Subject: 16-litre spraying drone for our dealer range

Hello,

We build specialist spraying equipment and sell it through farm dealers. We need a battery-powered crop-spraying drone for growers whose plots are too small, steep or wet for a tractor. We expect to sell 100 a year.

It must carry 16 L (16 kg) of spray and put it out in one flight, over a strip at least 4 m wide from 2 m above the crop. With the battery in and the tank empty it should weigh no more than 20 kg. It has to use the packs our growers own: 44.4 V, 16 Ah, 4.5 kg, 163 x 224 x 90 mm, plus handles that stand out 32 mm at one short end. On one of these we want 0.15 hours of flight, and no more than 4.7 kW in a full hover.

Ready to fly, it must stay within a 2.6 m circle, so that it can start from a farm track. It travels in a pickup, so it must pack down by hand, without tools and with everything still connected, to a floor space of 1.2 x 1.1 m. It may never stand higher than 700 mm.

One operator works it alone in wet gloves. He refills and changes the pack between flights without tools, and must be able to shut off or drain the tank in the field. He will sometimes land on rough ground with a full tank; allow for 3 g.

Expect rain, dust, sun, spray mist and a gentle hose-down every evening. Dealers carry out the repairs. They should be able to change a damaged arm or motor with hand tools, so please use standard fasteners and hoses.

Regards

## Design

**What the brief means in newtons**

I estimate 23 kg with the pack, so 39 kg full. Six rotors would each carry 39 x 9.81 / 6 = 64 N in hover. I size the structure for a peak of 144 N per rotor.

**1. Six rotors of 740 mm**

- The power limit sets the disc area. At 64 N, a 740 mm rotor needs about 0.5 kW of ideal power, or 3.0 kW for six. With real losses I estimate 4.7 kW. Six 600 mm rotors would need about 5.8 kW.
- Four rotors of the same total area would also fit the circle. But each would carry 96 N, and losing one would leave no balanced set. With six, four can still share the weight at 96 N each, which is above their continuous torque but serves for a landing.
- The shafts stand 800 mm from the centre and from their neighbours. That leaves 60 mm between discs and a swept circle of 2,340 mm.

**2. Arms that fold down, 420 mm out**

- Folded upward, the 380 mm outer arms would pass 900 mm in height. Folded sideways, each pod's centre would land 40 mm from the next joint, and the pod's radius is 46 mm.
- Folded down, the joint's radius has two limits. At 320 mm the pods would hit the ground; at 520 mm the folded width would be about 1.23 m. At 420 mm the pods hang 75 mm clear of the ground and the width is about 1.03 m.

**3. A joint that lift closes**

- The hinge pin lies 29 mm under the arm's axis, so lift presses the end faces together above it. The moment is 144 N x 0.38 m = 55 N m. With the contact at the arm's axis, the pin carries about 1.9 kN, or 34 MPa in double shear. A pin made for this hinge alone would be no standard fastener, so it is a 6 x 25 mm shoulder screw with a locknut.
- The hook on top carries only the arm's weight: about 6 N m over 59 mm, or 100 N, and three times that in a 3 g landing. Its throat is a 7 degree wedge that the spring drives down until the faces are tight. It snaps shut by itself when the arm is raised.
- A polyurethane buffer stops a dropped arm.

**4. Tubes outside, castings inside**

- The outer arm is 34.925 x 1.2 mm aluminium tube. At the lug's mouth, 144 N x 332 mm / 1,036 mm³ = 46 MPa. The cross bolts lie level, on the neutral axis.
- The root tapers from a 60 mm wide oval to a 39 mm tube and carries its own bosses and bulkhead. I investment-cast it in A356 with 1.8 mm walls. The worst plain section sees 144 N x 543 mm / 1,870 mm³ = 42 MPa. It gets no heat treatment, so this is where I would look first after a crash.
- The roots are screwed between two 1.9 mm plates, 48 mm apart.

**5. Direct drive and folding blades**

- Hover needs an estimated 2.3 N m at 2,800 rpm. The outrunner gives 0.095 N m per ampere: 2.8 N m continuously and 5.1 N m at 54 A. No gearbox is needed. Two 6901 bearings carry the shaft.
- At 4,000 rpm a 60 g blade pulls 0.06 x 419² x 0.19 = 2.0 kN. A 7075 eye moulded into the nylon takes this to a steel bush. The 6 mm shoulder screw sees 35 MPa in double shear.
- The blades swing along the arm for transport.

**6. Liquid in the middle, pack on top of it**

- The tank hangs centrally, so trim changes little as it empties. Its ledge rests on four clamps on the legs, so the weight doesn't pull on the tank's inserts.
- The pack sits on the tank and leaves to the rear over a 13 mm lip; there is 18 mm of air between it and the lowest screw head above. A single central filler would lie under the pack. I therefore put two fillers on side arms, 278 mm from the centre and midway between rotor arms, where a can reaches them from above.

**7. Spray from under the rotors**

- A boom would need folds of its own. Six 110 degree nozzles hang under the pods instead, with tips that turn to spray across the line of flight. The outer pair is 1.6 m apart, which from 2 m covers 1.6 + 2 x 2 x tan 55° = 7.3 m geometrically.
- Emptying 16 L in nine minutes takes 1.8 L/min. Two 5 L/min pumps each feed three nozzles. A three-way valve shuts or drains the tank.

**8. Leads that fold with the arm**

- Each sleeved loom runs 19.5 mm above the hinge pin, so folding draws 19.5 x π/2 = 31 mm. A loose coil in the tube pays out about 39 mm.
- Hover draws 4,700 / 44.4 = 106 A. The six drives at peak draw 324 A; the main plug is good for 250 A, and 400 A briefly.
- Without fuses of their own, a short in one rotor's leads could make the pack cut off all six. Each rotor therefore has a 60 A fuse on the power board, which carries its 54 A peak. If one blows, the dealer changes the board.
- Delivery hoses are 8 mm and run under the arms; suction hoses are 12 mm.

**Making 100 a year**

- Laser: plates, panels and the pump bracket; with bending, the battery tray and the nose bracket.
- Milling: fold joints, latches, hubs and tank clamps.
- Turning: motor parts, leg sockets, filler necks and caps.
- Sawn and drilled tube: arms, legs and skids.
- Casting: roots and pods, with bores and faces machined.
- Injection moulding: 1,200 blades a year in two hands, and the skid tees.
- Rotational moulding: the hollow HDPE tank, in a simple mould.
- Forming: the ASA canopy.
- Cutting: foam and rubber seals, pads and blade holders. Printing: the antenna holders.
- Bought: stators, magnet rings, controllers, pumps, valve and filter, nozzles, avionics, connectors and fasteners.

**Assembly**

1. Bond and bolt the forks to the roots. Screw roots, leg sockets and power board to the lower plate.
2. Add the side panels and the top plate.
3. Build the tank with necks, outlet, tray, pumps and clamps. Slide the legs through the clamps into their sockets, then fit the skids.
4. Build each arm with its motor, controller and nozzle. Feed its loom through the root, then pin the fold.
5. Fit propellers, avionics, hoses and canopy; leak-test and calibrate.

For service, a dealer takes off the canopy, unplugs the arm's loom and hose, and draws the hinge pin. A motor comes out by four screws behind the pod's lid.

**Check against the brief**

| Target | Verdict |
|---|---|
| 16 L, 16 kg | To be tested by filling and flying |
| 20 kg with pack | Missed: about 23 kg estimated. The aluminium plates and tubes are the trade-off, but they weigh only about 2.3 kg in all, so carbon fibre can't save the missing 3 kg. Will the buyer accept 23 kg, plus what doublers at the leg sockets add? |
| 0.15 h of flight | To be tested: 710 Wh / 4.7 kW = 0.15 h full, with no reserve; the draw falls as the tank empties |
| 4.7 kW in hover | To be tested; no margin, not even for doublers at the leg sockets |
| Tank emptied in one flight | To be tested: pumps rated 10 L/min against 1.8 needed |
| 4 m strip | To be tested for evenness in wind |
| 2.6 m circle | Met: 2.34 m |
| 1.2 x 1.1 m folded, by hand, connected | Met with the blades held up along the arms: about 1.03 x 0.94 m. Nothing locks the rotors, so on the road loose blades would swing out of this space. Six foam holders therefore come in the box; each ties a pair of blades to its arm with a hook-and-loop strap |
| 700 mm high | Met: 630 mm |
| The growers' pack | Met in size and voltage: two straps, 3 mm free at each end. A pack with another connector needs a QS12 plug fitted |
| Refill, pack change, shut-off and drain without tools | Met by screw caps, straps, a plug and a lever; their grip in wet gloves is to be tested |
| 3 g landing, full | Missed: the tubes bear it, but the thin lower plate round the leg sockets is weak. On two legs each takes 39 x 9.81 x 3 / 2 = 574 N, or 98 N m at the mouth of its socket, 170 mm inward of the skid. In a 1.1 mm wall that would be 98 N m / 367 mm³ = 267 MPa, past yield at 240 MPa; the 1.65 mm wall sees 98 N m / 511 mm³ = 192 MPa. A doubler at each socket still has to be sized for 3 g on two legs and fitted between the arm roots; it adds weight |
| Rain, dust, sun, spray mist and hose-down | To be tested; the bay has foam seals and grommets, but cooling air runs through the open motors, so their bearings and steel rings have to be tried in dust and mist, and the plastics in sun and spray |
| Arm or motor changed with hand tools | Met |
| Standard fasteners and hoses | Met for screws, nuts and hoses, and for the hinge pins, which are shoulder screws |
| 100 a year | Met by the processes above |

Three more weak spots. Pulling the main plug is the only hard stop for the rotors. The remote control needs a stop that bypasses the flight controller; how it cuts the six drives, yet never trips in flight on a weak link, has to be worked out and tried. The blade tips pass about 11 mm above the shut latches. Their dip in a 3 g landing has to be measured; taller hubs would add room, but also folded width. Blade fatigue is still to be tested.

**Not yet in the model that follows**

- Holding up its release: doublers at the leg sockets, remote stop, tip clearance, the tests of blade fatigue, hover power and flight time, and the answer on weight.
- Can follow, up to the first delivery: the foam blade holders, which still have to be drawn.

design.py (build123d, millimetres) builds the pieces and their assembly, and ends with product, the parts list, where each made piece names the folder of its shop programs. Its other words: bodies: what moves as one, the first standing still; joins: how the copies of a body hold; joints: a tree, each at 0 in the pose drawn; stops: copies that meet at the end of a range; springs: their two ends; cables: drawn only; order: each copy with the way it comes from, and how far; show: about six seconds of the product at work; carries: the load of its use; yearly: how many are made in a year; spec: the ratings, loads, sizes and flows of such a product; drives: what moves each axis; tools: tool points with their payload; balances: it walks, flies, swims or balances. Part 1 of 4:

FILE: design.py
"""Six-rotor spraying drone, 16 L. The nose points to +y; arm 1 lies along +x and the others follow anticlockwise."""

import math
from functools import cache

from build123d import *


# ---- Layout
ARMS = 6
ARM_Z = 530
ROTOR_R = 800
FOLD_R = 420
ROTOR_ANGLES = (2, 2.5, 1, 4, 3.5, -3)  # each hub bar, from square to its arm
BLADE_SWEEPS = (1, 3, 5, 3, 4, -2.5)  # each pair of blades, from straight
CLEAR_M3, CLEAR_M4, CLEAR_M5, CLEAR_M6 = 3.4, 4.5, 5.5, 6.6
BOLT_HOLE = 4.3  # M4 cross bolts, close series; a jig keeps an arm square while its glue cures, and its locknuts are only snugged, to 0.8 N m

PLATE_T = 1.9
BAY_H = 48
LOWER_Z = ARM_Z - BAY_H / 2 - PLATE_T
FLOOR_Z = ARM_Z - BAY_H / 2
TOP_Z = ARM_Z + BAY_H / 2
ROOF_Z = TOP_Z + PLATE_T
PLATE_FLAT, PLATE_CORNER, PLATE_R = 162, 172, 12
HATCH_D, EDGE_STRIP_W, EDGE_STRIP_T = 176, 5, 1
PANEL_R, PANEL_T, PANEL_HALF, PANEL_WAIST, PANEL_LAND = 151.5, 1.52, 66, 52, 3
TAB_AT, TAB_W, SLOT_W, RELIEF_R = 34, 17, 1.8, 0.8
PANEL_SEAL, PANEL_SEAL_T, PANEL_SEAL_GAP = (96, BAY_H + 2), 3, 2  # foam that closes the bay from root to root and from plate to plate
SIDE_HOLE, FRONT_HOLE_Y, LEAD_HOLE_D, LEAD_D, LEAD_PITCH = (130, 41), 128, 14, 4, 5  # two leads through each, beside and ahead of the battery's way
LEAD_HOLES = [SIDE_HOLE, (-SIDE_HOLE[0], SIDE_HOLE[1]), (0, FRONT_HOLE_Y)]
COAX_HOLES, COAX_HOLE_D, COAX_D = [(x, -y) for x, y in LEAD_HOLES[:2]], 7, 2.5

# ---- Canopy; heights from the underside of its rim
GASKET_T, GASKET_GAP, GASKET_FLAT, GASKET_CORNER = 3, 2, 150, 160
CANOPY_Z = ROOF_Z + GASKET_GAP
CANOPY_T = 1.5
CANOPY_FLAT, CANOPY_CORNER, SKIRT_H = 164.5, 174.5, 4
CANOPY_SCREW_R, CANOPY_NUT_D, CANOPY_WASHER_T, WASHER_GAP = 157, 4.8, 1, 0.85
SHOULDER = [(0, 152.5, 164), (17, 148, 159), (46, 102, 110)]  # height, across to a side, to a corner
SHIELD = [(0, -143), (55, -122), (101, -84), (119, 8), (90, 134), (0, 146)]  # tail, flank, hip, waist, corner, nose
SHIELD_RADII, SHIELD_DRAFT, CROWN_H, CROWN_R, CROWN_EDGE = (70, 60, 26), 8, 72.5, 460, 12

ROOT_ROWS = [(88, 60, 45.5), (160, 58.5, 44), (257, 39, 39)]  # x, width, height
ROOT_D, ROOT_END, ROOT_WALL, ROOT_THROAT_X = 39, 407, 1.8, 290
POST_X, POST_Y, BOSS_D, RIB_T, WING_KNEE = (100, 146), 22, 9, 2, 32
POSTS = [(x, y) for x in POST_X for y in (-POST_Y, POST_Y)]
LOOM_D, LOOM_Z = 10, -9.5  # the sleeved leads of one rotor pass under the cross bolts
ROOT_GROMMET_D, ROOT_GROMMET_T, ROOT_GROMMET_HOLE, ROOT_GROMMET_SLIT = 37, 8, 8, 0.5

# ---- Fold; x from its joint face, z from the arm's axis
FORK_D, FORK_L, FORK_FLAT, FORK_HEAD, FORK_BOLT_X = 44, 58, 21.5, 20, -52
LUG_D, LUG_L, LUG_FLAT, LUG_HEAD, LUG_BOLT_X = 39, 48, 19.1, 30, 40
SOCKET_DEPTH, GLUE_GAP, FOLD_WAY_D, FOLD_WAY_EDGE = 45, 0.5, 30, 1
GROMMET_GROOVE_D, GROMMET_GROOVE_X = 35, -3
HINGE_Z, HINGE_D, BUSH_D, BUSH_L, KNUCKLE_R, KEEL_R = -29, 6, 8, 10, 6.3, 6.5
BUFFER_Z, BUFFER_D, BUFFER_H, BUFFER_STUD, SPUR_TIP_T = -70, 20, 16, (6, 10), 5
HEEL_END, KEEL_END_Z = (12, -32.5), -22.5
KEEL_W, TONGUE_W, FORK_SLOT, FORK_SLOT_TOP = 27, 14, 14.2, -19.2
BLEND_R, LEAD_IN = 3.3, 0.5
CREST_W, CREST_Z, CREST_BEVEL, LATCH_SLOT, LATCH_FLOOR, HOOK_FLOOR = 20, 35, 7, 10.3, 20.6, 22.3
LATCH_W, LATCH_X, LATCH_Z, CATCH_X, DOWEL_D, LATCH_LIFT, LATCH_DROP = 10, 13.5, 30, -6.5, 4, 19, 7
LATCH_TAIL, LATCH_TOP, LATCH_BELLY, LATCH_HEEL = 25, 9, 0, (17, -2.45)
HOOK_NOSE, HOOK_TIP, HOOK_LAND, HOOK_ROOF, HOOK_THROW, LATCH_TOE = (-32, 4.5), -4.6, -3, 5, 2.5, -10.5  # from the latch's pivot
SPRING_X, SPRING_D, SPRING_WIRE, SPRING_SEAT_D, SPRING_FOOT, SPRING_L, SPRING_FREE = 24.5, 6.6, 0.8, 7.2, 19.6, 13, 17.5
FOLD_PIN_L = 25  # the shoulder of an ISO 7379 screw; it ends inside the fork's far cheek, so that the locknut, snugged to 1.5 N m, grips the fork and not the lug

TUBE_D, TUBE_WALL = 34.925, 1.2
TUBE_BORE = 35.25  # takes the largest drawn tube

# ---- Motor pod; x from the motor's axis, z from the arm's axis
POD_R, POD_TOP, POD_UNDER, POD_DRAFT, POD_EDGE, BROW_EDGE = 46.4, 26, -8.5, 1.4, 3, 2
POD_WAIST, POD_NOSE, POD_BROW_X = (-46, 27), (-66, 19.5), -46
NECK_D, NECK_X, RING_D, RING_W, RING_FLAT, POD_BOLT_X = 41, -102, 45, 12, 21.5, -90
SEAM_X, SEAM_W, SEAM_DEPTH = -73.5, 1.5, 0.5
NECK_CORE_D, NECK_CORE_X = 32.5, -45.6
NECK_GROMMET_BORE, NECK_GROMMET_FLANGE, NECK_GROMMET_L = 29.5, 2, 8
WELL_R, WELL_FLOOR, SEAT_Z, SEAT_HOLE_D = 43, -4, -5, 21
BAY_OUTLINE, BAY_R, BAY_Z, BAY_EDGE = [(41, 11), (28, 25), (-38, 25), (-63.5, 14.5)], 8, -33, 1.5
BAY_ROOM = [(38, 10), (31.5, 16.5), (21.5, 16.5), (21.5, 22), (-36, 22), (-47, 18.5), (-47, 10), (-60.5, 10)]
BAY_ROOM_R = [4, 4, 2.8, 2.5, 5, 2.5, 4, 3]
LID_SCREWS = [(26, 20.7), (26, -20.7), (-52, 14.5), (-52, -14.5)]
PHASE_X, PHASE_SLOT, PHASE_PITCH, ROTOR_LEAD_D = 30, (9, 22, 3.3), 6, 4.5  # the slot passes the motor's plug
AIR_R, AIR_D, AIR_ANGLES = 36.5, 8, (72, 90, 108, 252, 270, 288)
LID_T, FIN_H, FIN_T, FIN_PITCH, SHORT_FIN, LONG_FIN, STEM_BOSS_D = 2.5, 8.5, 1.6, 6.7, (-44, -13), (-34, 21), 15
LID_RIB, LID_RIB_R, DRAIN_X, DRAIN_D = 3, 2.45, 34, 2
STEM_D, STEM_L, STEM_THREAD, STEM_BORE, STEM_TAP, STEM_HOLLOW, STEM_FLATS, STEM_FLAT_L = 12.7, 93, 10.7, 6.8, 12, 70, 11, 12

# ---- Motor
CARRIER_D, STATOR_ID, STATOR_OD, STATOR_Z, STATOR_H, COIL_OVER, SLOTS, POLES = 48, 44, 75, 3, 20, 4, 36, 40
CARRIER_PCD, CARRIER_THREAD, LIGHTENING_D, LIGHTENING_OFF, LIP_D, LIP_T = 34, 11, 6, 15, 21, 2
BEARING_ID, BEARING_OD, BEARING_W, RACE_D, SPACER_L = 12, 24, 6, 15.8, 13.5  # 6901
LOWER_BEARING_Z = SEAT_Z + 0.5  # clear of the pod's floor, so that the wave washer alone sets the preload
UPPER_BEARING_Z = LOWER_BEARING_Z + BEARING_W + SPACER_L
WAVE_WASHER, WAVE_GAP, WAVE_FREE = (23.5, 20, 0.4), 1, 1.4
BELL_D, BELL_TOP, BELL_T, BELL_EDGE, BELL_RIM_Z, BELL_LOW, BELL_BOSS_D, BELL_ROOM_D, NOSE_D = 83, 33, 2.5, 2, 29, 24, 36, 77, 15.5
YOKE_ID, YOKE_Z, MAGNET_ID = 80.4, 2, 76
VENTS, VENT_D = 12, 2.5
SHAFT_D, SHAFT_HEAD_D, SHAFT_HEAD_H, SHAFT_END, SHAFT_THREAD = 12.005, 16, 2, -3.9, 12

# ---- Propeller; z from the top of the bell
HUB_W, PIVOT_R, PEDESTAL_L, PEDESTAL_H, HUB_T, HUB_STOP, HUB_CORNER, HUB_EYE_D = 24, 38, 36, 10, 4, 25.8, 3, 10
HUB_SCREWS = [(x, y) for x in (-11, 11) for y in (-6, 6)]
HUB_BORE = 15
TANG_T, TANG_L, WASHER_T, BLADE_BUSH_D = 8, 14, 1, 8
SHOULDER_D, SHOULDER_L, SHOULDER_HEAD, SHOULDER_THREAD = 6, 16, (10, 4.5, 3), (5, 0.8, 9.5)  # ISO 7379
PIVOT_HOLE = SHOULDER_D + 0.03
DISC_SPRING, DISC_GAP, DISC_FREE = (16, 8.2, 0.4), 0.6, 0.9  # DIN 2093 C16
EYE_T, EYE_D, EYE_REACH, EYE_TIP_D, EYE_SEAT_D = 3.04, 19, 12, 14, 10  # the metal eye moulded into each blade's tang
EYE_KEY_X, EYE_KEY_D, EYE_PIN_X, EYE_PIN_D = 13.4, 5, 7.5, 2
JAW = DISC_GAP + TANG_T + 2 * WASHER_T
HUB_H = PEDESTAL_H + HUB_T + JAW
HUB_PLATE_T, HUB_SLOT_X, HUB_SLOT = 3.04, 21, (8, 4.5)
BLADE_STOW = 91
HEEL_FLAT = 0.6  # sinks the gate's stub, so that the heel swings free of the hub's stop
HEEL_X = HEEL_FLAT - HUB_W / 2
BLADE_ROWS = [  # 330 mm pitch
    (52, 11.8, 11.8, 0, 7.7, 1), (56, 13, 14, 2, 7.1, 0.85), (61, 14.3, 21, 7, 6.3, 0.6), (67, 15.5, 30, 13, 5.8, 0.35),
    (74, 16.2, 35.5, 18, 5.4, 0.15), (83, 16.6, 38.8, 21, 5, 0), (96, 17, 40.8, 23, 4.6, 0), (115, 17.4, 42.4, 23, 4.5, 0),
    (140, 17.3, 42.3, 20.6, 4.4, 0), (170, 16.8, 39.6, 17.2, 4.2, 0), (205, 16, 35.4, 14.4, 4, 0), (245, 14.7, 29.8, 12.1, 3.6, 0),
    (285, 13.4, 24.5, 10.4, 3.2, 0), (318, 12.4, 20, 9.4, 2.8, 0), (342, 11.7, 16.8, 8.7, 2.5, 0), (356, 11.3, 15, 8.4, 2.3, 0),
    (364, 10.2, 14, 8.2, 2.2, 0), (368, 7, 13.4, 8.1, 2.1, 0), (370, 2.5, 12.6, 8.1, 2, 0)]
CAMBER = 0.04
# Blades are weighed and paired to 0.1 g, and each rotor is balanced with epoxy putty inside its bell

# ---- Landing gear
SKID_X, SKID_Z, SKID_L, LEG_Y, LEG_ANGLE = 296, 17.5, 496, 68, 21
GEAR_D, GEAR_WALL = 22.225, 1.65
SLEEVE_D, SLEEVE_L, SLEEVE_Y = 35, 155, 95
LEAN = math.radians(LEG_ANGLE)
LEG_SPAN = (LOWER_Z - SKID_Z) / math.cos(LEAN)  # skid's axis to the lower plate
LEG_TOP_X = SKID_X - LEG_SPAN * math.sin(LEAN)
SOCKET_D, SOCKET_FLANGE, SOCKET_BOSS_D, SOCKET_L, SOCKET_SEAT, SOCKET_WAY_D, SOCKET_BOLT, SOCKET_FLAT, SOCKET_FLAT_L = 48, 15, 28, 48, 17, 18, 36, 13.5, 20
SOCKET_SCREWS, SOCKET_THREAD = [(x, y) for x in (-9, 9) for y in (-16, 16)], 8.5
TEE_D, TEE_NECK_D, TEE_L, TEE_H, TEE_GAP, TEE_BOLT, TEE_PAD_D, TEE_PAD, LEG_FOOT = 27.6, 27, 46, 72, 0.4, 56, 10, 14.4, 12
LEG_L = LEG_SPAN - SOCKET_SEAT - LEG_FOOT
CLAMP_R, CLAMP_H, CLAMP_ARM_W, CLAMP_ARM_T, CLAMP_STEP, CLAMP_EAR_X, CLAMP_EAR_W, CLAMP_SCREW_X, CLAMP_SLIT = 15, 16, 18, 8, -21, 32, 16, 26.5, 2.5
HOLDER_AT, HOLDER_H, HOLDER_W, HOLDER_SCREW_X, HOLDER_SLIT, ANTENNA_X, ANTENNA_D, ANTENNA_L, ANTENNA_TOP = 210, 12, 17, -19, 1.5, -31, 10, 120, 12  # on the rear legs

TANK_T = 3
TANK_TOP, TANK_PARTING, LEDGE_Z, CHINE_Z, TANK_BOTTOM = 390, 345, 312, 192, 150
TANK_ROWS = [(LEDGE_Z, 146, 164, 169, 1.7), (TANK_PARTING, 148, 166, 171, 0), (TANK_TOP, 135, 146, 165, 2.4)]  # z, side, wing, front, draft
WING_Y = (72, 92)
FILLER_X, FILLER_Y, FILLER_ARM, FILLER_BULB = 240, -140, 32, 38
CREASE_X, CREASE_ANGLE, CREASE_R, CREASE_DEPTH = 194, 21, 20, 3
HOPPER_ROWS = [(LEDGE_Z + 12, 226, 300), (CHINE_Z, 212, 286), (TANK_BOTTOM, 140, 226)]  # z, width, length
TANK_TOP_R, TANK_LEDGE_R = 10, 7
TANK_INSERT, LEDGE_INSERT, POCKET_SPARE = (5, 8), (6, 12), 2  # thread and length; the hole is 1 wider than the thread
LEDGE_INSERTS = [(x, y) for x in (-128, 128) for y in (-LEG_Y, LEG_Y)]
TRAY_INSERTS = [(x, y) for x in (-98, 98) for y in (-100, 100)]
SUMP_INSERTS = [(x, y) for x in (-44, 44) for y in (-24, 88)]
STRAP_Y, STRAP_W, STRAP_T, GROOVE = (-58, 58), 25, 1.5, (196, 40, 4)
OUTLET_Y, OUTLET_D, OUTLET_BORE, OUTLET_FLANGE, OUTLET_THREAD = 78, 24, 12, 4, (20.955, 1.814, 10)  # G1/2
FILTER_D, FILTER_DROP, BOWL_THREAD, BOWL_BORE, BOWL_H = 46, 14, (40, 1.5, 8), 34, 20
VALVE_Z, VALVE_D, VALVE_BORE, VALVE_HALF, VALVE_STEM_D, VALVE_FACE, VALVE_LEVER, DRAIN_REACH = 19, 22, 9, 10, 8, 23, (8, 4, 32), 50
CLAMP_X = SKID_X - (LEDGE_Z - SKID_Z) * math.tan(LEAN)
FILLER_HOLE_D, FILLER_BORE, FILLER_THREAD_D, FILLER_PITCH, FILLER_H, FILLER_COLLAR, FILLER_COLLAR_D = 46, 40, 56, 2, 26, 8, 52
STRAINER_LIP_D, STRAINER_LIP = 45, 2
CAP_D, CAP_H, CAP_T, CAP_EDGE, CAP_RELIEF, SEAL_T, SEAL_GAP, SEAL_BORE = 72, 23, 4, 4, 5, 2, 1.75, 49
CAP_VENT_D, VALVE_SEAT_D, VALVE_SEAT = 2.5, 8, 2
FLUTES, FLUTE_D, FLUTE_DEPTH, FLUTE_L = 12, 9.525, 2.5, 17  # a grip for wet gloves

BATTERY, CUSHION, CUSHION_W, CUSHION_T = (163, 224, 90), (154, 216), 9, 2
TRAY_T, TRAY_W, TRAY_END, TRAY_LIPS, STRAP_SLOT = 1.21, 240, 115, (18, 13), (28, 4.5)  # the pack is lifted in over the lower, rear lip
TRAY_VENT, TRAY_VENTS = (58, 10), [(x, y) for x in (-38, 38) for y in (-98, -80, -36, -18, 0, 18, 36, 80, 98)]
BRACKET_T, NOSE_T, BEND_R, INSERT_SLOT = 1.9, 2.66, 3, 8
PUMP_X, PUMP_Y, PUMP_DROP, PUMP_FEET = 39, -50, 33, [(x, y) for x in (-30, 30) for y in (-38, 2)]
METER_X, METER_Y, METER_EAR, RADAR_Y, RADAR_EAR, MANIFOLD_X, MANIFOLD_EAR, MANIFOLD_PITCH, EAR_T = 106, -20, 24, 132, 36, 103, 36, 19, 3
BRACKET_OUTLINE = [(78, -98), (78, -36), (140, -32), (140, -8), (58, 6), (56, 100), (44, 150)]
BRACKET_WINDOWS, BRACKET_HOLE_D = [(0, 24, 76, 54), (39, -68, 40, 44), (-39, -68, 40, 44), (0, 124, 52, 34)], 40
NOSE_Y, NOSE_W, NOSE_H, NOSE_FOOT, NOSE_BOLTS = 142, 64, 96, 32, [(-20, 124), (20, 124)]
NOSE_WINDOW, NOSE_SLOT, NOSE_CUT_R = (19, 23.5, 12), (8, 13), 2  # the window for the grommet: wide, into the foot, into the leg
SENSOR_KEY, SENSOR_PLUG = (5, 9, 4), (7, 11, 18)
CAMERA_D, CAMERA_Y, CAMERA_DROP, CAMERA_SCREW, SCANNER_DROP, SCANNER_SCREW = 44, 162, 28, 9, 78, 22
PLUG_Y, PLUG_EAR, PLUG_EAR_H, PLUG_NOSE, PLUG_PIN_D, MAIN_SOCKET, MAIN_PLUG, MAIN_SLOT = -136, 27, 8, 14, 12, (44, 24, 22), (42, 22, 26), (38, 20)
PLUG_BOLTS = [(-PLUG_EAR, PLUG_Y), (PLUG_EAR, PLUG_Y)]
BOARD_T, BOARD_FLAT, BOARD_CORNER_R, BOARD_LIFT, DECK_LIFT = 3, 66, 10, 8, 35
BOARD_Z = FLOOR_Z + BOARD_LIFT
BOARD_POSTS = [(x, y) for x in (-28, 28) for y in (-20, 20)]
XT60_R, XT60_PITCH, XT60_HOLE = 55, 7.2, 4.5
XT30_R, XT30_ANGLES, XT30_PITCH, XT30_HOLE = 60, (30, 150, 90), 5, 1.8
MAIN_PADS, MAIN_PAD_HOLE, MAIN_LEAD_D = [(9, -30), (-9, -30)], 8, 11.5
FUSE, FUSES = (8, 12, 5), [(x, y) for x in (-15, 0, 15) for y in (2, 22)]  # one for each rotor
TERMINAL_D, TERMINAL_H, EYELET_T, EYELET_BARREL_D, EYELET_L = 13, 5, 2.5, 9.5, 28
LEAD_CLAMP_Y, LEAD_CLAMP, LEAD_CLAMP_GROOVE = -100, (34, 15.5, 8), 11
DECK, DECK_T, PAD, PAD_T = (66, 76), 1.52, (44, 68), 4
DECK_Z = BOARD_Z + BOARD_T + DECK_LIFT
AVIONICS_X, MAST_Y, MAST_H, MAST_HALF, COMPASS_FOOT, CONTROLLER = 123, 104, 25, 14, 3, (46, 72, 18)
MASTS = [(-MAST_HALF, MAST_Y), (MAST_HALF, MAST_Y)]

UP = (Align.CENTER, Align.CENTER, Align.MIN)
DOWN = (Align.CENTER, Align.CENTER, Align.MAX)


def polar(r, angle):
    return r * math.cos(math.radians(angle)), r * math.sin(math.radians(angle))


def round_arms(points, first=0):
    """The points of one arm, or of one side of the frame, for all six."""
    return [tuple(Vector(x, y).rotate(Axis.Z, first + 360 / ARMS * k))[:2] for k in range(ARMS) for x, y in points]


def mirrored(half):
    """A closed outline from its half on +y."""
    return half + [(x, -y) for x, y in reversed(half) if y]


def rounded(points, radii, z=0):
    """A polygon with rounded corners, at height z."""
    with BuildSketch(Plane.XY.offset(z)) as outline:
        Polygon(*points, align=None)
        for point, radius in zip(points, radii if isinstance(radii, list) else [radii] * len(points)):
            if radius:
                fillet(outline.vertices().sort_by_distance(point)[0], radius)
    return outline.sketch


def hexagon(flat, corner, radius, z=0):
    """The outline of the body: a hexagon with its corners cut square to the arms."""
    half = (flat / math.cos(math.pi / ARMS) - corner) * math.tan(2 * math.pi / ARMS)
    return rounded(round_arms([(corner, -half), (corner, half)]), radius, z)


def edges_at(shape, z):
    return [e for e in shape.edges() if all(abs((e @ t).Z - z) < 0.01 for t in (0, 0.5, 1))]


def turned(profile):
    """A solid of revolution about z, from (radius, z) corners."""
    with BuildPart() as part:
        with BuildSketch(Plane.XZ):
            Polygon(*profile, align=None)
        revolve(axis=Axis.Z)
    return part.part


def ring(outer, inner, height):
    with BuildPart() as part:
        with BuildSketch():
            Circle(outer / 2)
            Circle(inner / 2, mode=Mode.SUBTRACT)
        extrude(amount=height)
    return part.part


def drill(at, way, d, depth):
    """A flat-bottomed hole in the piece that is being built."""
    with Locations(Plane(at, z_dir=way)):
        Cylinder(d / 2, depth, align=UP, mode=Mode.SUBTRACT)


def stub(at, way, d, length):
    """A round boss on the piece that is being built."""
    with Locations(Plane(at, z_dir=way)):
        Cylinder(d / 2, length, align=UP)


TAP_DRILL = {3: 2.5, 4: 3.3, 5: 4.2, 8: 6.8}
TAP_RUN_OUT = {3: 1.5, 4: 2, 5: 2.5}


def tapped(at, way, d, depth):
    """A blind thread, with the drilled run-out below it."""
    drill(at, way, d, depth)
    drill(at, way, TAP_DRILL[d], depth + TAP_RUN_OUT[d])


# ================================================================ Body


def shield(inset, z):
    """The outline of the canopy's crown."""
    with BuildSketch(Plane.XY.offset(z)) as outline:
        with BuildLine():
            for side in (1, -1):
                points = [(side * x, y) for x, y in SHIELD]
                ThreePointArc(*points[:3])
                ThreePointArc(*points[2:5])
            ThreePointArc(points[4], SHIELD[5], SHIELD[4])
        make_face()
        for (x, y), radius in zip(SHIELD[::2], SHIELD_RADII):
            fillet([v for v in outline.vertices() if math.dist((abs(v.X), v.Y), (x, y)) < 0.01], radius)
        offset(amount=-inset)
    return outline.sketch


@cache
def canopy_form(wall):
    """The canopy as a solid, wall inside its outer face."""
    with BuildPart() as form:
        loft([hexagon(CANOPY_FLAT - wall + flare, CANOPY_CORNER - wall + flare, PLATE_R + CANOPY_T - wall, z) for z, flare in ((-SKIRT_H - 5 * wall, 0.3 + 0.3 * wall), (CANOPY_T - wall, 0))], ruled=True)
        fillet(edges_at(form.part, CANOPY_T - wall), CANOPY_T + 0.8 - wall)
        # Faceted shoulder
        sink = ((wall, wall), (0.6 * wall, 0.9 * wall), (wall, 0.3 * wall))
        loft([hexagon(flat - inward, corner - inward, PLATE_R - inward, z - down) for (z, flat, corner), (down, inward) in zip(SHOULDER, sink)], ruled=True)
        # Shield-shaped crown
        with BuildPart(mode=Mode.PRIVATE) as crown:
            loft([shield(wall + z * math.tan(math.radians(SHIELD_DRAFT)), z) for z in (-1, CROWN_H + 1)], ruled=True)
            with Locations((0, 0, CROWN_H - CROWN_R)):
                Sphere(CROWN_R - wall, rotation=(90, -90, 0), mode=Mode.INTERSECT)
            fillet(crown.faces().filter_by(GeomType.SPHERE).edges(), CROWN_EDGE - wall)
        add(crown.part)
    return form.part


CANOPY_SCREWS = round_arms([(CANOPY_SCREW_R, 0)], 30)


def make_canopy():
    with BuildPart() as canopy:
        add(canopy_form(0))
        add(canopy_form(CANOPY_T), mode=Mode.SUBTRACT)
        for x, y in CANOPY_SCREWS:
            drill((x, y, -1), (0, 0, 1), CLEAR_M3, CANOPY_T + 2)
    return canopy.part


def tank_plan(z, side, wing, front, inset, wall):
    """The tank's upper part seen from above: wings at the nose, a filler arm to each side at the rear."""
    side, wing, front, arm, bulb = side - wall, wing - wall, front - wall, FILLER_ARM - inset - wall, FILLER_BULB - inset - wall
    half = [(FILLER_X, FILLER_Y - arm), (FILLER_X, FILLER_Y + arm), (side, FILLER_Y + arm), (side, WING_Y[0] + 0.4 * wall), (wing, WING_Y[1] + 0.4 * wall), (wing, front)]
    radii = [0, 0, 12 + wall, 14 + wall, 16 - wall, 16 - wall]
    body = rounded(half + [(-x, y) for x, y in reversed(half)], radii + radii[::-1])
    with BuildSketch(Plane.XY.offset(z)) as plan:
        add(body)
        with Locations((FILLER_X, FILLER_Y), (-FILLER_X, FILLER_Y)):
            Circle(bulb)
        fillet([v for v in plan.vertices() if abs(abs(v.Y - FILLER_Y) - arm) < 0.01 and abs(v.X) > FILLER_X - bulb], 30 + wall)
    return plan.sketch


@cache
def tank_form(wall):
    """The tank as a solid, wall inside its outer face."""
    with BuildPart() as form:
        loft([tank_plan(z + way * wall, *sizes, wall) for (z, *sizes), way in zip(TANK_ROWS, (1, 0, -1))], ruled=True)
        fillet(edges_at(form.part, TANK_TOP - wall), TANK_TOP_R - wall)
        fillet(edges_at(form.part, LEDGE_Z + wall), TANK_LEDGE_R - wall)
        # Hopper
        with BuildPart(mode=Mode.PRIVATE) as hopper:
            for (z, width, length), up, inward in zip(HOPPER_ROWS, (0, 0.4, 1), (1, 1, 0.45)):
                with BuildSketch(Plane.XY.offset(z + up * wall)):
                    RectangleRounded(width - 2 * inward * wall, length - 2 * inward * wall, 30 - inward * wall)
            loft(ruled=True)
            fillet(edges_at(hopper.part, CHINE_Z + 0.4 * wall) + edges_at(hopper.part, TANK_BOTTOM + wall), 14 - wall)
        add(hopper.part)
        ledge = form.faces().filter_by(Plane.XY).filter_by_position(Axis.Z, LEDGE_Z + wall - 0.1, LEDGE_Z + wall + 0.1)[0]
        fillet(ledge.inner_wires()[0].edges(), 4 + wall)
        # Grooves for the battery straps
        with BuildPart(mode=Mode.PRIVATE) as groove:
            with BuildSketch(Plane.XY.offset(TANK_TOP + 8)):
                RectangleRounded(GROOVE[0] + 2 * wall, GROOVE[1] + 2 * wall, 12 + wall)
            extrude(amount=-(8 + GROOVE[2] + wall))
            fillet(edges_at(groove.part, TANK_TOP - GROOVE[2] - wall), 6 + wall)
        with Locations([(0, y) for y in STRAP_Y]):
            add(groove.part, mode=Mode.SUBTRACT)
        # A slanted crease across each filler arm
        with Locations([Pos(side * CREASE_X, FILLER_Y, TANK_TOP + CREASE_R - CREASE_DEPTH) * Rot(0, 0, -side * CREASE_ANGLE) for side in (1, -1)]):
            Cylinder(CREASE_R + wall, 3 * FILLER_ARM, rotation=(90, 0, 90), mode=Mode.SUBTRACT)
        # Blind pockets for the inserts
        for (d, length), places in ((LEDGE_INSERT, [Pos(x, y, LEDGE_Z) for x, y in LEDGE_INSERTS]),
                                    (TANK_INSERT, [Pos(x, y, TANK_BOTTOM) for x, y in SUMP_INSERTS] + [Pos(x, y, TANK_TOP) * Rot(180, 0, 0) for x, y in TRAY_INSERTS])):
            with BuildPart(mode=Mode.PRIVATE) as pocket:
                r, high = (d + 1) / 2 + 1.03 * wall, length + POCKET_SPARE + wall
                with BuildSketch(Plane.XZ):
                    add(rounded([(0, -1), (r + wall / 2 + 1, -1), (r + wall / 2 + 1, wall), (r, wall), (r, high), (0, high)], [0, 0, 0, wall / 2, wall, 0]))
                revolve(axis=Axis.Z)
            with Locations(places):
                add(pocket.part, mode=Mode.SUBTRACT)
    return form.part


def make_tank():
    with BuildPart() as tank:
        add(tank_form(0))
        add(tank_form(TANK_T), mode=Mode.SUBTRACT)
        for x in (-FILLER_X, FILLER_X):
            drill((x, FILLER_Y, TANK_TOP), (0, 0, -1), FILLER_HOLE_D, 2 * TANK_T)
        drill((0, OUTLET_Y, TANK_BOTTOM), (0, 0, 1), OUTLET_D, 2 * TANK_T)
    return tank.part


# ================================================================ Arm


def oval_loft(rows):
    """A ruled body along x through (x, width, height) ovals."""
    with BuildPart() as body:
        for x, width, height in rows:
            with BuildSketch(Plane.YZ.offset(x)):
                Ellipse(width / 2, height / 2)
        loft(ruled=True)
    return body.part


def root_frame():
    """The ribs and bosses between the plates. The outer rib is a bulkhead, whose wings reach out to the seals of the side panels."""
    side = 180 / ARMS
    wing = PANEL_R - PANEL_SEAL_GAP - Vector(POST_X[1], WING_KNEE).dot(Vector(polar(1, side)))
    with BuildSketch() as plan:
        for x, half in zip(POST_X, (POST_Y, WING_KNEE)):
            with Locations((x, 0)):
                SlotCenterToCenter(2 * half, RIB_T, rotation=90)
        with Locations([(sum(POST_X) / 2, y) for y in (-POST_Y, POST_Y)]):
            Rectangle(POST_X[1] - POST_X[0], RIB_T)
        with Locations([Location((POST_X[1], way * WING_KNEE), way * side) for way in (1, -1)]):
            Rectangle(wing, RIB_T, align=(Align.MIN, Align.CENTER))
        with Locations(POSTS):
            Circle(BOSS_D / 2)
        fillet([v for v in plan.vertices() if any(abs(math.dist((v.X, v.Y), post) - BOSS_D / 2) < 0.01 for post in POSTS)], RIB_T / 2)
    return plan.sketch


@cache
def root_form(stock=0):
    """The arm root before it is cored: a tapered oval in its frame; stock lies on the faces for the plates."""
    with BuildPart() as form:
        add(oval_loft(ROOT_ROWS))
        stub((ROOT_ROWS[-1][0], 0, 0), (1, 0, 0), ROOT_D, ROOT_END - ROOT_ROWS[-1][0])
        extrude(root_frame(), BAY_H / 2 + stock, both=True)
    return form.part


ROOT_BORE = ROOT_D - 2 * ROOT_WALL


@cache
def root_cores():
    """The two cores that meet in the root's throat."""
    throat = (ROOT_THROAT_X, ROOT_BORE, ROOT_BORE)
    return oval_loft([(x, width - 2 * ROOT_WALL, height - 2 * ROOT_WALL) for x, width, height in ROOT_ROWS] + [throat]), oval_loft([throat, (ROOT_END, ROOT_BORE, ROOT_BORE)])


def make_arm_root():
    with BuildPart() as root:
        add(root_form())
        add(list(root_cores()), mode=Mode.SUBTRACT)
        for x, y in POSTS:  # M4, from both faces
            drill((x, y, BAY_H / 2), (0, 0, -1), 4, BAY_H)
        drill((FOLD_R + FORK_BOLT_X, -ROOT_D, 0), (0, 1, 0), BOLT_HOLE, 2 * ROOT_D)
    return root.part


def make_root_grommet():
    """It shuts the root against the open fold. It is laid round the loom once the plug has passed, and pushed from the joint face into its groove in the fork, which closes the slit."""
    with BuildPart() as grommet:
        with BuildSketch():
            Circle(ROOT_GROMMET_D / 2)
            with Locations((0, LOOM_Z)):
                Circle(ROOT_GROMMET_HOLE / 2, mode=Mode.SUBTRACT)
                Rectangle(ROOT_GROMMET_SLIT, ROOT_GROMMET_D, align=(Align.CENTER, Align.MIN), mode=Mode.SUBTRACT)
        extrude(amount=ROOT_GROMMET_T)
    return grommet.part


def pod_plan():
    """The pod's teardrop, at the height of the arm's axis."""
    tangent = polar(POD_R, 126)
    with BuildSketch() as plan:
        with BuildLine():
            ThreePointArc((tangent[0], -tangent[1]), (POD_R, 0), tangent)
            for side in (1, -1):
                a, b, c = ((x, side * y) for x, y in (tangent, POD_WAIST, POD_NOSE))
                Line(a, b)
                TangentArc(b, c, tangent=Vector(b) - Vector(a))
            Line(POD_NOSE, (POD_NOSE[0], -POD_NOSE[1]))
        make_face()
    return plan.sketch


def bay_plan(inset=0, z=0):
    with BuildSketch(Plane.XY.offset(z)) as plan:
        add(rounded(mirrored(BAY_OUTLINE), BAY_R))
        if inset:
            offset(amount=-inset)
    return plan.sketch


def bay_room(inset, z):
    """The bay inside its walls and screw bosses."""
    with BuildSketch(Plane.XY.offset(z)) as plan:
        add(rounded(mirrored(BAY_ROOM), BAY_ROOM_R + BAY_ROOM_R[::-1]))
        if inset:
            offset(amount=-inset)
    return plan.sketch


@cache
def pod_form(stock=0):
    """The pod as cast, without the core in its neck; stock lies on the bay's rim and the neck's mouth."""
    rise = math.tan(math.radians(POD_DRAFT))
    with BuildPart() as form:
        extrude(pod_plan(), POD_TOP, dir=(0, 0, 1), taper=POD_DRAFT)
        extrude(pod_plan(), -POD_UNDER, dir=(0, 0, -1), taper=POD_DRAFT)
        with BuildSketch(Plane.XZ):  # the brow slopes down to the neck
            Polygon((POD_BROW_X, POD_TOP), (POD_NOSE[0] - 2, 4), (POD_NOSE[0] - 2, POD_TOP), align=None)
        extrude(amount=POD_R, both=True, mode=Mode.SUBTRACT)
        fillet([e for e in edges_at(form.part, POD_UNDER) if e.center().X > POD_NOSE[0] + 1], POD_EDGE)
        brow = form.faces().filter_by(GeomType.PLANE).filter_by(lambda face: 0.3 < face.normal_at().Z < 0.9)[0]
        fillet([e for e in brow.edges() if abs(e.center().Y) > 5], BROW_EDGE)
        stub((NECK_X - stock, 0, 0), (1, 0, 0), NECK_D, POD_BROW_X - NECK_X + stock)
        with Locations(Plane.YZ.offset(POD_BOLT_X)):
            add(turned([(0, -RING_W / 2), (NECK_D / 2 - 0.5, -RING_W / 2), (RING_D / 2, 2 - RING_W / 2), (RING_D / 2, RING_W / 2 - 2), (NECK_D / 2 - 0.5, RING_W / 2), (0, RING_W / 2)]))
        extrude(bay_plan(-(POD_UNDER - BAY_Z) * rise, POD_UNDER), POD_UNDER - BAY_Z + stock, dir=(0, 0, -1), taper=POD_DRAFT)
        # Motor well and controller bay
        with Locations((0, 0, POD_TOP)):
            Cone(WELL_R - (POD_TOP - WELL_FLOOR) * rise, WELL_R, POD_TOP - WELL_FLOOR, align=DOWN, mode=Mode.SUBTRACT)
        with BuildPart(mode=Mode.SUBTRACT) as room:
            loft([bay_room((z - BAY_Z) * rise, z) for z in (BAY_Z - stock, POD_UNDER)], ruled=True)
            fillet(edges_at(room.part, POD_UNDER), BAY_EDGE)
    return form.part


def neck_core(stock=0):
    with BuildPart() as core:
        with Locations(Plane.YZ.offset(NECK_X - stock)):
            Cone(NECK_CORE_D / 2, NECK_CORE_D / 2 - 1, NECK_CORE_X - NECK_X + stock, align=UP)
    return core.part


CARRIER_SCREWS = [polar(CARRIER_PCD / 2, 45 + 90 * k) for k in range(4)]
LIGHTENING_HOLES = [polar(CARRIER_PCD / 2, 90 * k + off) for k in range(4) for off in (-LIGHTENING_OFF, LIGHTENING_OFF)]
AIR_HOLES = [polar(AIR_R, a) for a in AIR_ANGLES]
LID_THREAD, POD_SEAT_D = 7, CARRIER_D + 0.1


def phase_slot(margin=0, z=0):
    width, length, radius = PHASE_SLOT
    with BuildSketch(Plane.XY.offset(z)) as slot:
        with Locations((PHASE_X, 0)):
            RectangleRounded(width + 2 * margin, length + 2 * margin, radius + margin)
    return slot.sketch


def make_motor_pod():
    """Its neck is a closed socket, bonded on the tube; the cross bolt backs up the glue."""
    with BuildPart() as pod:
        add(pod_form())
        add(neck_core(), mode=Mode.SUBTRACT)
        drill((NECK_X, 0, 0), (1, 0, 0), TUBE_BORE, SOCKET_DEPTH)
        with Locations([(POD_BOLT_X, side * (RING_FLAT + 2), 0) for side in (1, -1)]):
            Box(RING_W, 4, RING_D, mode=Mode.SUBTRACT)
        drill((POD_BOLT_X, -RING_D, 0), (0, 1, 0), BOLT_HOLE, 2 * RING_D)
        with Locations(Plane.YZ.offset(SEAM_X - SEAM_W / 2)):
            add(ring(RING_D, NECK_D - 2 * SEAM_DEPTH, SEAM_W), mode=Mode.SUBTRACT)
        drill((0, 0, SEAT_Z), (0, 0, 1), POD_SEAT_D, 3)
        extrude(phase_slot(z=WELL_FLOOR), WELL_FLOOR - POD_UNDER + BAY_EDGE, dir=(0, 0, -1), mode=Mode.SUBTRACT)
        for places, d in (([(0, 0)], SEAT_HOLE_D), (CARRIER_SCREWS, CLEAR_M4), (AIR_HOLES, AIR_D)):
            for x, y in places:
                drill((x, y, WELL_FLOOR), (0, 0, -1), d, WELL_FLOOR - POD_UNDER)
        for x, y in LID_SCREWS:
            tapped((x, y, BAY_Z), (0, 0, 1), 3, LID_THREAD)
    return pod.part


# ================================================================ Propeller


def camber_line(row, u, hand):
    """A point of a blade section's middle line: u is 1 at the leading edge and -1 at the trailing edge."""
    r, lead, trail, angle, thick, full = row
    y = (lead - trail) / 2 + u * (lead + trail) / 2
    return Vector(r - PIVOT_R, hand * y, y * math.tan(math.radians(angle)) + CAMBER * (1 - full) * (lead + trail) * (1 - u * u))


def eye_outline():
    with BuildSketch() as outline:
        with BuildLine():
            lean = math.degrees(math.acos((EYE_D - EYE_TIP_D) / 2 / EYE_REACH))
            (ax, ay), (bx, by) = polar(EYE_D / 2, lean), polar(EYE_TIP_D / 2, lean)
            ThreePointArc((ax, ay), (-EYE_D / 2, 0), (ax, -ay))
            ThreePointArc((EYE_REACH + bx, -by), (EYE_REACH + EYE_TIP_D / 2, 0), (EYE_REACH + bx, by))
            for side in (1, -1):
                Line((ax, side * ay), (EYE_REACH + bx, side * by))
        make_face()
        with Locations((EYE_KEY_X, 0)):
            Circle(EYE_KEY_D / 2, mode=Mode.SUBTRACT)
    return outline.sketch


def make_blade_eye():
    """It carries the blade's pull to the bush. The nylon wraps its heel and runs through its key hole; two pins hold it in the mould."""
    with BuildPart() as eye:
        extrude(eye_outline(), EYE_T / 2, both=True)
        for x, d in ((0, BLADE_BUSH_D), (EYE_PIN_X, EYE_PIN_D)):
            drill((x, 0, EYE_T / 2), (0, 0, -1), d, EYE_T)
    return eye.part


@cache
def blade_form(hand):
    """A blade along +x from its pivot; hand is 1 if it turns anticlockwise, seen from above."""
    sections = []
    for row in BLADE_ROWS:
        thick, full = row[4:]
        points = []
        for k in range(24):
            u, v = polar(1, 15 * k - 90)
            half = thick / 2 * math.copysign(abs(v) ** (0.85 - 0.45 * full), v) * (1 + 0.35 * (1 - full) * u) / (1 + 0.06 * (1 - full))
            points.append(camber_line(row, u, hand) + Vector(0, 0, half))
        sections.append(Face(Wire([Edge.make_spline(points, periodic=True, parameters=list(range(25)))])))
    with BuildPart() as blade:
        loft(sections)
        with BuildSketch():
            Circle(HUB_W / 2)
            Rectangle(TANG_L, HUB_W, align=(Align.MIN, Align.CENTER))
            with Locations((HEEL_X, 0)):
                Rectangle(TANG_L, HUB_W, align=(Align.MAX, Align.CENTER), mode=Mode.SUBTRACT)
            Circle(EYE_SEAT_D / 2, mode=Mode.SUBTRACT)
            with Locations((EYE_PIN_X, 0)):
                Circle(EYE_PIN_D / 2, mode=Mode.SUBTRACT)
        extrude(amount=TANG_T / 2, both=True)
        extrude(eye_outline(), EYE_T / 2, both=True, mode=Mode.SUBTRACT)
    return blade.part


def make_blade_ccw():
    return blade_form(1)


def make_blade_cw():
    return blade_form(-1)


def hub_outline():
    with BuildSketch() as outline:
        SlotCenterToCenter(2 * PIVOT_R, HUB_W)
    return outline.sketch


PIVOTS = [(PIVOT_R, 0), (-PIVOT_R, 0)]
HUB_PILOT = (SHAFT_HEAD_D + 0.05, SHAFT_HEAD_H + 0.3)


def make_hub():
    with BuildPart() as hub:
        with BuildSketch():
            RectangleRounded(PEDESTAL_L, HUB_W, HUB_CORNER)
        extrude(amount=PEDESTAL_H)
        with BuildSketch(Plane.XY.offset(PEDESTAL_H)):
            add(hub_outline())
        extrude(amount=HUB_T)
        with BuildSketch(Plane.XY.offset(PEDESTAL_H + HUB_T)):  # its ends stop the stowed blades
            RectangleRounded(2 * HUB_STOP, HUB_W, HUB_CORNER)
        extrude(amount=JAW)
        drill((0, 0, 0), (0, 0, 1), *HUB_PILOT)
        for places, d in (([(0, 0)], HUB_BORE), (HUB_SCREWS, CLEAR_M4), (PIVOTS, PIVOT_HOLE)):
            for x, y in places:
                drill((x, y, 0), (0, 0, 1), d, HUB_H)
    return hub.part


def make_hub_plate():
    with BuildPart() as plate:
        with BuildSketch():
            add(hub_outline())
            for places, d in (([(0, 0)], HUB_EYE_D), (HUB_SCREWS, CLEAR_M4), (PIVOTS, PIVOT_HOLE)):
                with Locations(places):
                    Circle(d / 2, mode=Mode.SUBTRACT)
            with GridLocations(2 * HUB_SLOT_X, 0, 2, 1):
                SlotOverall(*HUB_SLOT, mode=Mode.SUBTRACT)
        extrude(amount=HUB_PLATE_T)
    return plate.part


BLADE_BUSH = (BLADE_BUSH_D - 0.06, SHOULDER_D + 0.1, JAW)  # as long as the jaw: the shoulder screw is tightened solid on it, to 2.5 N m


def make_blade_bush():
    return ring(*BLADE_BUSH)


# ================================================================ Fold


KEEL_Z, SPUR_Z = HINGE_Z - KEEL_R, BUFFER_Z - BUFFER_D / 2


def collar_section(d, flat, keel=0):
    """Across the arm: the collar with its two flats."""
    with BuildSketch(Plane.YZ) as section:
        Circle(d / 2)
        Rectangle(2 * flat, d, mode=Mode.INTERSECT)
        if keel:
            Rectangle(keel, -KEEL_Z, align=(Align.CENTER, Align.MAX))
            Rectangle(CREST_W, CREST_Z, align=(Align.CENTER, Align.MIN))
            fillet([v for v in section.vertices() if abs(math.hypot(v.X, v.Y) - d / 2) < 0.01 and abs(v.X) < flat - 1], BLEND_R)
    return section.sketch


def fork_head():
    """Across the arm: the fork's collar, keel and crest, and the spur that carries the buffer."""
    with BuildSketch(Plane.YZ) as spur:
        Polygon((-KEEL_W / 2, KEEL_Z), (-BUFFER_D / 2, BUFFER_Z), (BUFFER_D / 2, BUFFER_Z), (KEEL_W / 2, KEEL_Z), align=None)
        with Locations((0, BUFFER_Z)):
            Circle(BUFFER_D / 2)
    return collar_section(FORK_D, FORK_FLAT, KEEL_W) + spur.sketch


def knuckle_section(r, way):
    """Half a barrel round the hinge, pointing along way x; its upper quarter is a bevel that the cutter can reach."""
    with BuildSketch(Plane.XZ) as section:
        with BuildLine():
            shoulder = Vector(0, HINGE_Z) + Vector(way * r, r) / math.sqrt(2)
            Polyline((0, HINGE_Z - r), (0, HINGE_Z + r), (way * r * math.tan(math.pi / 8), HINGE_Z + r), shoulder)
            ThreePointArc(shoulder, (way * r, HINGE_Z), (0, HINGE_Z - r))
        make_face()
    return section.sketch


def side_cut(points):
    """Takes this outline, seen along y, out of the piece that is being built."""
    with BuildSketch(Plane.XZ, mode=Mode.PRIVATE) as outline:
        Polygon(*points, align=None)
    extrude(outline.sketch, 40, both=True, mode=Mode.SUBTRACT)


def tube_socket(x, way, d):
    """The bore for a tube, with its lead-in."""
    drill((x, 0, 0), (way, 0, 0), d, SOCKET_DEPTH)
    with Locations(Plane((x, 0, 0), z_dir=(way, 0, 0))):
        Cone(d / 2 + LEAD_IN, d / 2, LEAD_IN, align=UP, mode=Mode.SUBTRACT)


def cable_way(way, length):
    """The bore for the leads, with a chamfer where they run over the joint face."""
    drill((0, 0, 0), (way, 0, 0), FOLD_WAY_D, length)
    with Locations(Plane((0, 0, 0), z_dir=(way, 0, 0))):
        Cone(FOLD_WAY_D / 2 + FOLD_WAY_EDGE, FOLD_WAY_D / 2, FOLD_WAY_EDGE, align=UP, mode=Mode.SUBTRACT)


DOWEL_SEAT = DOWEL_D - 0.03
FORK_BEVELS = [[(-FORK_HEAD, CREST_Z - CREST_BEVEL), (CREST_BEVEL - FORK_HEAD, CREST_Z)], [(-KEEL_R - SPUR_TIP_T, SPUR_Z), (-FORK_HEAD, KEEL_Z)]]
LUG_BEVEL = [(LATCH_X + 5, CREST_Z), (LUG_HEAD, CREST_Z - CREST_BEVEL)]
# The lug's collar meets the buffer when the arm hangs plumb. A dropped arm squeezes it through 9 degrees, and the keel stays off the spur for 14
LUG_KEEL = [(LUG_HEAD, KEEL_END_Z), HEEL_END, (0, HINGE_Z - KNUCKLE_R)]


def make_fold_fork():
    with BuildPart() as fork:
        extrude(collar_section(FORK_D, FORK_FLAT), FORK_L, dir=(-1, 0, 0))
        extrude(fork_head(), FORK_HEAD, dir=(-1, 0, 0))
        side_cut([(0, KEEL_Z), (-KEEL_R, KEEL_Z), (-KEEL_R, SPUR_Z), (0, SPUR_Z)])
        extrude(knuckle_section(KEEL_R, 1), KEEL_W / 2, both=True)
        for bevel, z in zip(FORK_BEVELS, (CREST_Z, SPUR_Z)):
            side_cut(bevel + [(-FORK_HEAD, z)])
        with BuildSketch(Plane.YZ.offset(-KEEL_R)):
            with Locations((0, FORK_SLOT_TOP)):
                RectangleRounded(FORK_SLOT, 30, BLEND_R, align=(Align.CENTER, Align.MAX))
        extrude(amount=2 * KEEL_R + 1, mode=Mode.SUBTRACT)
        with Locations((0, 0, HOOK_FLOOR)):
            Box(2 * FORK_L, LATCH_SLOT, CREST_Z, align=UP, mode=Mode.SUBTRACT)
        tube_socket(-FORK_L, 1, ROOT_D + GLUE_GAP)
        cable_way(-1, FORK_L)
        drill((GROMMET_GROOVE_X, 0, 0), (-1, 0, 0), GROMMET_GROOVE_D, ROOT_GROMMET_T)
        drill((0, 0, BUFFER_Z), (-1, 0, 0), BUFFER_STUD[0], FORK_HEAD)
        for x, z, d in ((0, HINGE_Z, HINGE_D), (CATCH_X, LATCH_Z, DOWEL_SEAT), (FORK_BOLT_X, 0, BOLT_HOLE)):
            drill((x, -FORK_D, z), (0, 1, 0), d, 2 * FORK_D)
    return fork.part

def make_fold_lug():
    with BuildPart() as lug:
        extrude(collar_section(LUG_D, LUG_FLAT), LUG_L, dir=(1, 0, 0))
        extrude(collar_section(LUG_D, LUG_FLAT, TONGUE_W), LUG_HEAD, dir=(1, 0, 0))
        extrude(knuckle_section(KNUCKLE_R, -1), TONGUE_W / 2, both=True)
        side_cut(LUG_BEVEL + [(LUG_HEAD, CREST_Z)])
        side_cut(LUG_KEEL + [(0, KEEL_Z), (LUG_HEAD, KEEL_Z)])
        with Locations((0, 0, LATCH_FLOOR)):
            Box(2 * LUG_L, LATCH_SLOT, CREST_Z, align=UP, mode=Mode.SUBTRACT)
        drill((SPRING_X, 0, SPRING_FOOT), (0, 0, 1), SPRING_SEAT_D, 2)
        tube_socket(LUG_L, -1, TUBE_BORE)
        cable_way(1, LUG_L)
        for x, z, d in ((0, HINGE_Z, BUSH_D), (LATCH_X, LATCH_Z, DOWEL_SEAT), (LUG_BOLT_X, 0, BOLT_HOLE)):
            drill((x, -LUG_D, z), (0, 1, 0), d, 2 * LUG_D)
    return lug.part


def latch_outline():
    """The hook, seen along its pivot. Its ramp rides over the catch pin. Its throat is an eccentric arc, a 7 degree wedge that the spring drives down
    until the joint faces are tight, wherever the pin lies within 0.3 of its place. Below the wedge lies a land, round about the pivot, off which no load
    can cam it. With the arm folded the toe stands on the lug and keeps the ramp level with the pin. The thumb presses the tail."""
    drop, reach, boss = math.radians(LATCH_DROP), LATCH_X - CATCH_X, DOWEL_D * math.sqrt(2)
    throat = math.hypot(reach, HOOK_THROW) + DOWEL_D / 2
    knee, roof = ((-math.sqrt(throat ** 2 - (z + HOOK_THROW) ** 2), z) for z in (HOOK_LAND, HOOK_ROOF))
    land = math.hypot(*knee)
    tip = (-math.sqrt(land ** 2 - HOOK_TIP ** 2), HOOK_TIP)
    toe = (LATCH_FLOOR - LATCH_Z - LATCH_TOE * math.sin(drop)) / math.cos(drop)
    corners = {roof: 1.65, (DOWEL_D - reach, HOOK_ROOF): 3, (LATCH_TOE, toe): 0, (0, -boss): DOWEL_D, (boss + LATCH_BELLY, LATCH_BELLY): 3, (LATCH_HEEL[0], LATCH_BELLY): 6,
               (LATCH_TAIL, LATCH_HEEL[1]): 0, (LATCH_TAIL, 3.5): 1.5, (8, LATCH_TOP): 20, (HOOK_NOSE[0] + 3, LATCH_TOP): 3, HOOK_NOSE: 1, (tip[0] - 1.2, HOOK_TIP): 1, tip: 0.5}
    with BuildSketch() as outline:
        with BuildLine():
            Polyline(*corners)
            RadiusArc(tip, knee, land)
            RadiusArc(knee, roof, throat)
        make_face()
        for corner, radius in corners.items():
            if radius:
                fillet(outline.vertices().sort_by_distance(corner)[0], radius)
    return outline.sketch


SPRING_HEAD, LATCH_EYE = SPRING_FOOT + SPRING_L, DOWEL_D + 0.03


def make_latch():
    with BuildPart() as latch:
        with BuildSketch(Plane.XZ):
            add(latch_outline())
            Circle(LATCH_EYE / 2, mode=Mode.SUBTRACT)
        extrude(amount=LATCH_W / 2, both=True)
        drill((SPRING_X - LATCH_X, 0, SPRING_HEAD - LATCH_Z), (0, 0, -1), SPRING_SEAT_D, SPRING_HEAD - LATCH_Z - LATCH_BELLY + 1)
    return latch.part


def make_latch_spring():
    return ring(SPRING_D, SPRING_D - 2 * SPRING_WIRE, SPRING_L)


TUBE_X = FOLD_R + LUG_L - SOCKET_DEPTH
TUBE_L = ROTOR_R + NECK_X + SOCKET_DEPTH - NECK_GROMMET_FLANGE - TUBE_X
TUBE_HOLES = (FOLD_R + LUG_BOLT_X - TUBE_X, ROTOR_R + POD_BOLT_X - TUBE_X)


def make_arm_tube():
    with BuildPart() as tube:
        with BuildSketch(Plane.YZ):
            Circle(TUBE_D / 2)
            Circle(TUBE_D / 2 - TUBE_WALL, mode=Mode.SUBTRACT)
        extrude(amount=TUBE_L)
        for x in TUBE_HOLES:
            drill((x, -TUBE_D, 0), (0, 1, 0), BOLT_HOLE, 2 * TUBE_D)
    return tube.part


# ================================================================ Motor


CARRIER_SEAT_D, CARRIER_BORE = STATOR_ID - 0.06, BEARING_OD + 0.02  # 6901 outer rings, H7, in retaining compound


def make_stator_carrier():
    top, seat, bore = STATOR_Z + STATOR_H, CARRIER_SEAT_D / 2, CARRIER_BORE / 2
    with BuildPart() as carrier:
        add(turned([(bore + LEAD_IN, SEAT_Z), (CARRIER_D / 2 - 0.3, SEAT_Z), (CARRIER_D / 2, SEAT_Z + 0.3), (CARRIER_D / 2, STATOR_Z), (seat, STATOR_Z), (seat, top - LEAD_IN),
                    (seat - LEAD_IN, top), (LIP_D / 2, top), (LIP_D / 2, top - LIP_T), (bore, top - LIP_T), (bore, SEAT_Z + LEAD_IN)]))
        for x, y in CARRIER_SCREWS:
            tapped((x, y, SEAT_Z), (0, 0, 1), 4, CARRIER_THREAD)
        with Locations(LIGHTENING_HOLES):
            Cylinder(LIGHTENING_D / 2, 4 * STATOR_H, mode=Mode.SUBTRACT)
    return carrier.part


NOSE_Z = UPPER_BEARING_Z + BEARING_W
BELL_BORE, BELL_SPIGOT_D = 11.97, YOKE_ID + 0.08  # the steel ring, bored H7, is pressed on, and grows tighter as the motor warms
# The vents fling the cooling air out; each runs square to the bell's bevel
VENT_HOLES = [(Vector(*polar((BELL_D - BELL_EDGE) / 2, a), BELL_TOP - BELL_EDGE / 2), -Vector(*polar(1, a), 1).normalized()) for a in (360 * (k + 0.5) / VENTS for k in range(VENTS))]
VENT_L = 5


def make_bell():
    ceiling = BELL_TOP - BELL_T
    with BuildPart() as bell:
        add(turned([(BELL_BORE / 2, NOSE_Z), (NOSE_D / 2, NOSE_Z), (NOSE_D / 2, BELL_LOW), (BELL_SPIGOT_D / 2 - 0.3, BELL_LOW), (BELL_SPIGOT_D / 2, BELL_LOW + 0.3),
                    (BELL_SPIGOT_D / 2, BELL_RIM_Z), (BELL_D / 2, BELL_RIM_Z), (BELL_D / 2, BELL_TOP - BELL_EDGE), (BELL_D / 2 - BELL_EDGE, BELL_TOP), (BELL_BORE / 2, BELL_TOP)]))
        with BuildSketch(Plane.XY.offset(BELL_LOW)):
            Circle(BELL_ROOM_D / 2)
            Circle(BELL_BOSS_D / 2, mode=Mode.SUBTRACT)
        extrude(amount=ceiling - BELL_LOW, mode=Mode.SUBTRACT)
        for x, y in HUB_SCREWS:
            drill((x, y, BELL_TOP), (0, 0, -1), 4, BELL_TOP - BELL_LOW)
        for at, way in VENT_HOLES:
            drill(at - way, way, VENT_D, VENT_L + 1)
    return bell.part


def make_motor_shaft():
    r, top = SHAFT_D / 2, BELL_TOP + SHAFT_HEAD_H  # 6901 inner rings, k5
    with BuildPart() as shaft:
        add(turned([(0, SHAFT_END), (r - LEAD_IN, SHAFT_END), (r, SHAFT_END + LEAD_IN), (r, BELL_TOP), (SHAFT_HEAD_D / 2, BELL_TOP),
                    (SHAFT_HEAD_D / 2, top - LEAD_IN), (SHAFT_HEAD_D / 2 - LEAD_IN, top), (0, top)]))
        tapped((0, 0, SHAFT_END), (0, 0, 1), 5, SHAFT_THREAD)
    return shaft.part


INNER_SPACER, OUTER_SPACER = (15, BEARING_ID + 0.1, SPACER_L), (BEARING_OD - 0.1, LIP_D, SPACER_L - WAVE_GAP)


def make_inner_spacer():
    return ring(*INNER_SPACER)


def make_outer_spacer():
    return ring(*OUTER_SPACER)


FINS = [(k * FIN_PITCH, *(SHORT_FIN if abs(k) < 2 else LONG_FIN)) for k in range(-3, 4)]


def fin_plan():
    with BuildSketch() as plan:
        Circle(STEM_BOSS_D / 2)
        for y, start, end in FINS:
            with Locations(((start + end) / 2, y)):
                SlotOverall(end - start, FIN_T)
        Rectangle(LID_RIB, 2 * FINS[-1][0])  # carries a knock on the nozzle to the long fins
        fillet([v for v in plan.vertices() if abs(abs(v.X) - LID_RIB / 2) < 0.01 and abs(v.Y) < FINS[-1][0]], LID_RIB_R)
    return plan.sketch


def make_pod_lid():
    with BuildPart() as lid:
        extrude(bay_plan(), LID_T, dir=(0, 0, -1))
        extrude(fin_plan(), LID_T + FIN_H, dir=(0, 0, -1))
        drill((0, 0, 0), (0, 0, -1), 8, LID_T + FIN_H)
        for x, y in LID_SCREWS:
            drill((x, y, 0), (0, 0, -1), CLEAR_M3, LID_T)
        drill((DRAIN_X, 0, 0), (0, 0, -1), DRAIN_D, LID_T)
    return lid.part


STEM_RELIEF, STEM_RELIEF_D = 2, 6.3


def make_nozzle_stem():
    """It only carries the nozzle, which the hose feeds from the side."""
    with BuildPart() as stem:
        add(turned([(0, -STEM_L), (STEM_D / 2, -STEM_L), (STEM_D / 2, 0), (STEM_RELIEF_D / 2, 0), (STEM_RELIEF_D / 2, STEM_RELIEF), (4, STEM_RELIEF),
                    (4, STEM_THREAD - 0.8), (3.2, STEM_THREAD), (0, STEM_THREAD)]))
        with GridLocations(0, STEM_FLATS + 4, 1, 2):  # for an 11 mm spanner
            Box(STEM_D, 4, STEM_FLAT_L, align=DOWN, mode=Mode.SUBTRACT)
        drill((0, 0, -STEM_L), (0, 0, 1), 8, STEM_TAP)
        drill((0, 0, -STEM_L), (0, 0, 1), STEM_BORE, STEM_HOLLOW)
    return stem.part


# ================================================================ Centre frame

SOCKET_HOLES = [(side * LEG_TOP_X + x, leg + y) for side in (1, -1) for leg in (LEG_Y, -LEG_Y) for x, y in SOCKET_SCREWS]
LOWER_HOLES = {CLEAR_M4: round_arms(POSTS) + SOCKET_HOLES + NOSE_BOLTS + PLUG_BOLTS, CLEAR_M3: BOARD_POSTS + [(0, LEAD_CLAMP_Y)], LEAD_HOLE_D: LEAD_HOLES, COAX_HOLE_D: COAX_HOLES}
TOP_HOLES = {CLEAR_M4: round_arms(POSTS), CANOPY_NUT_D: CANOPY_SCREWS, CLEAR_M3: MASTS}
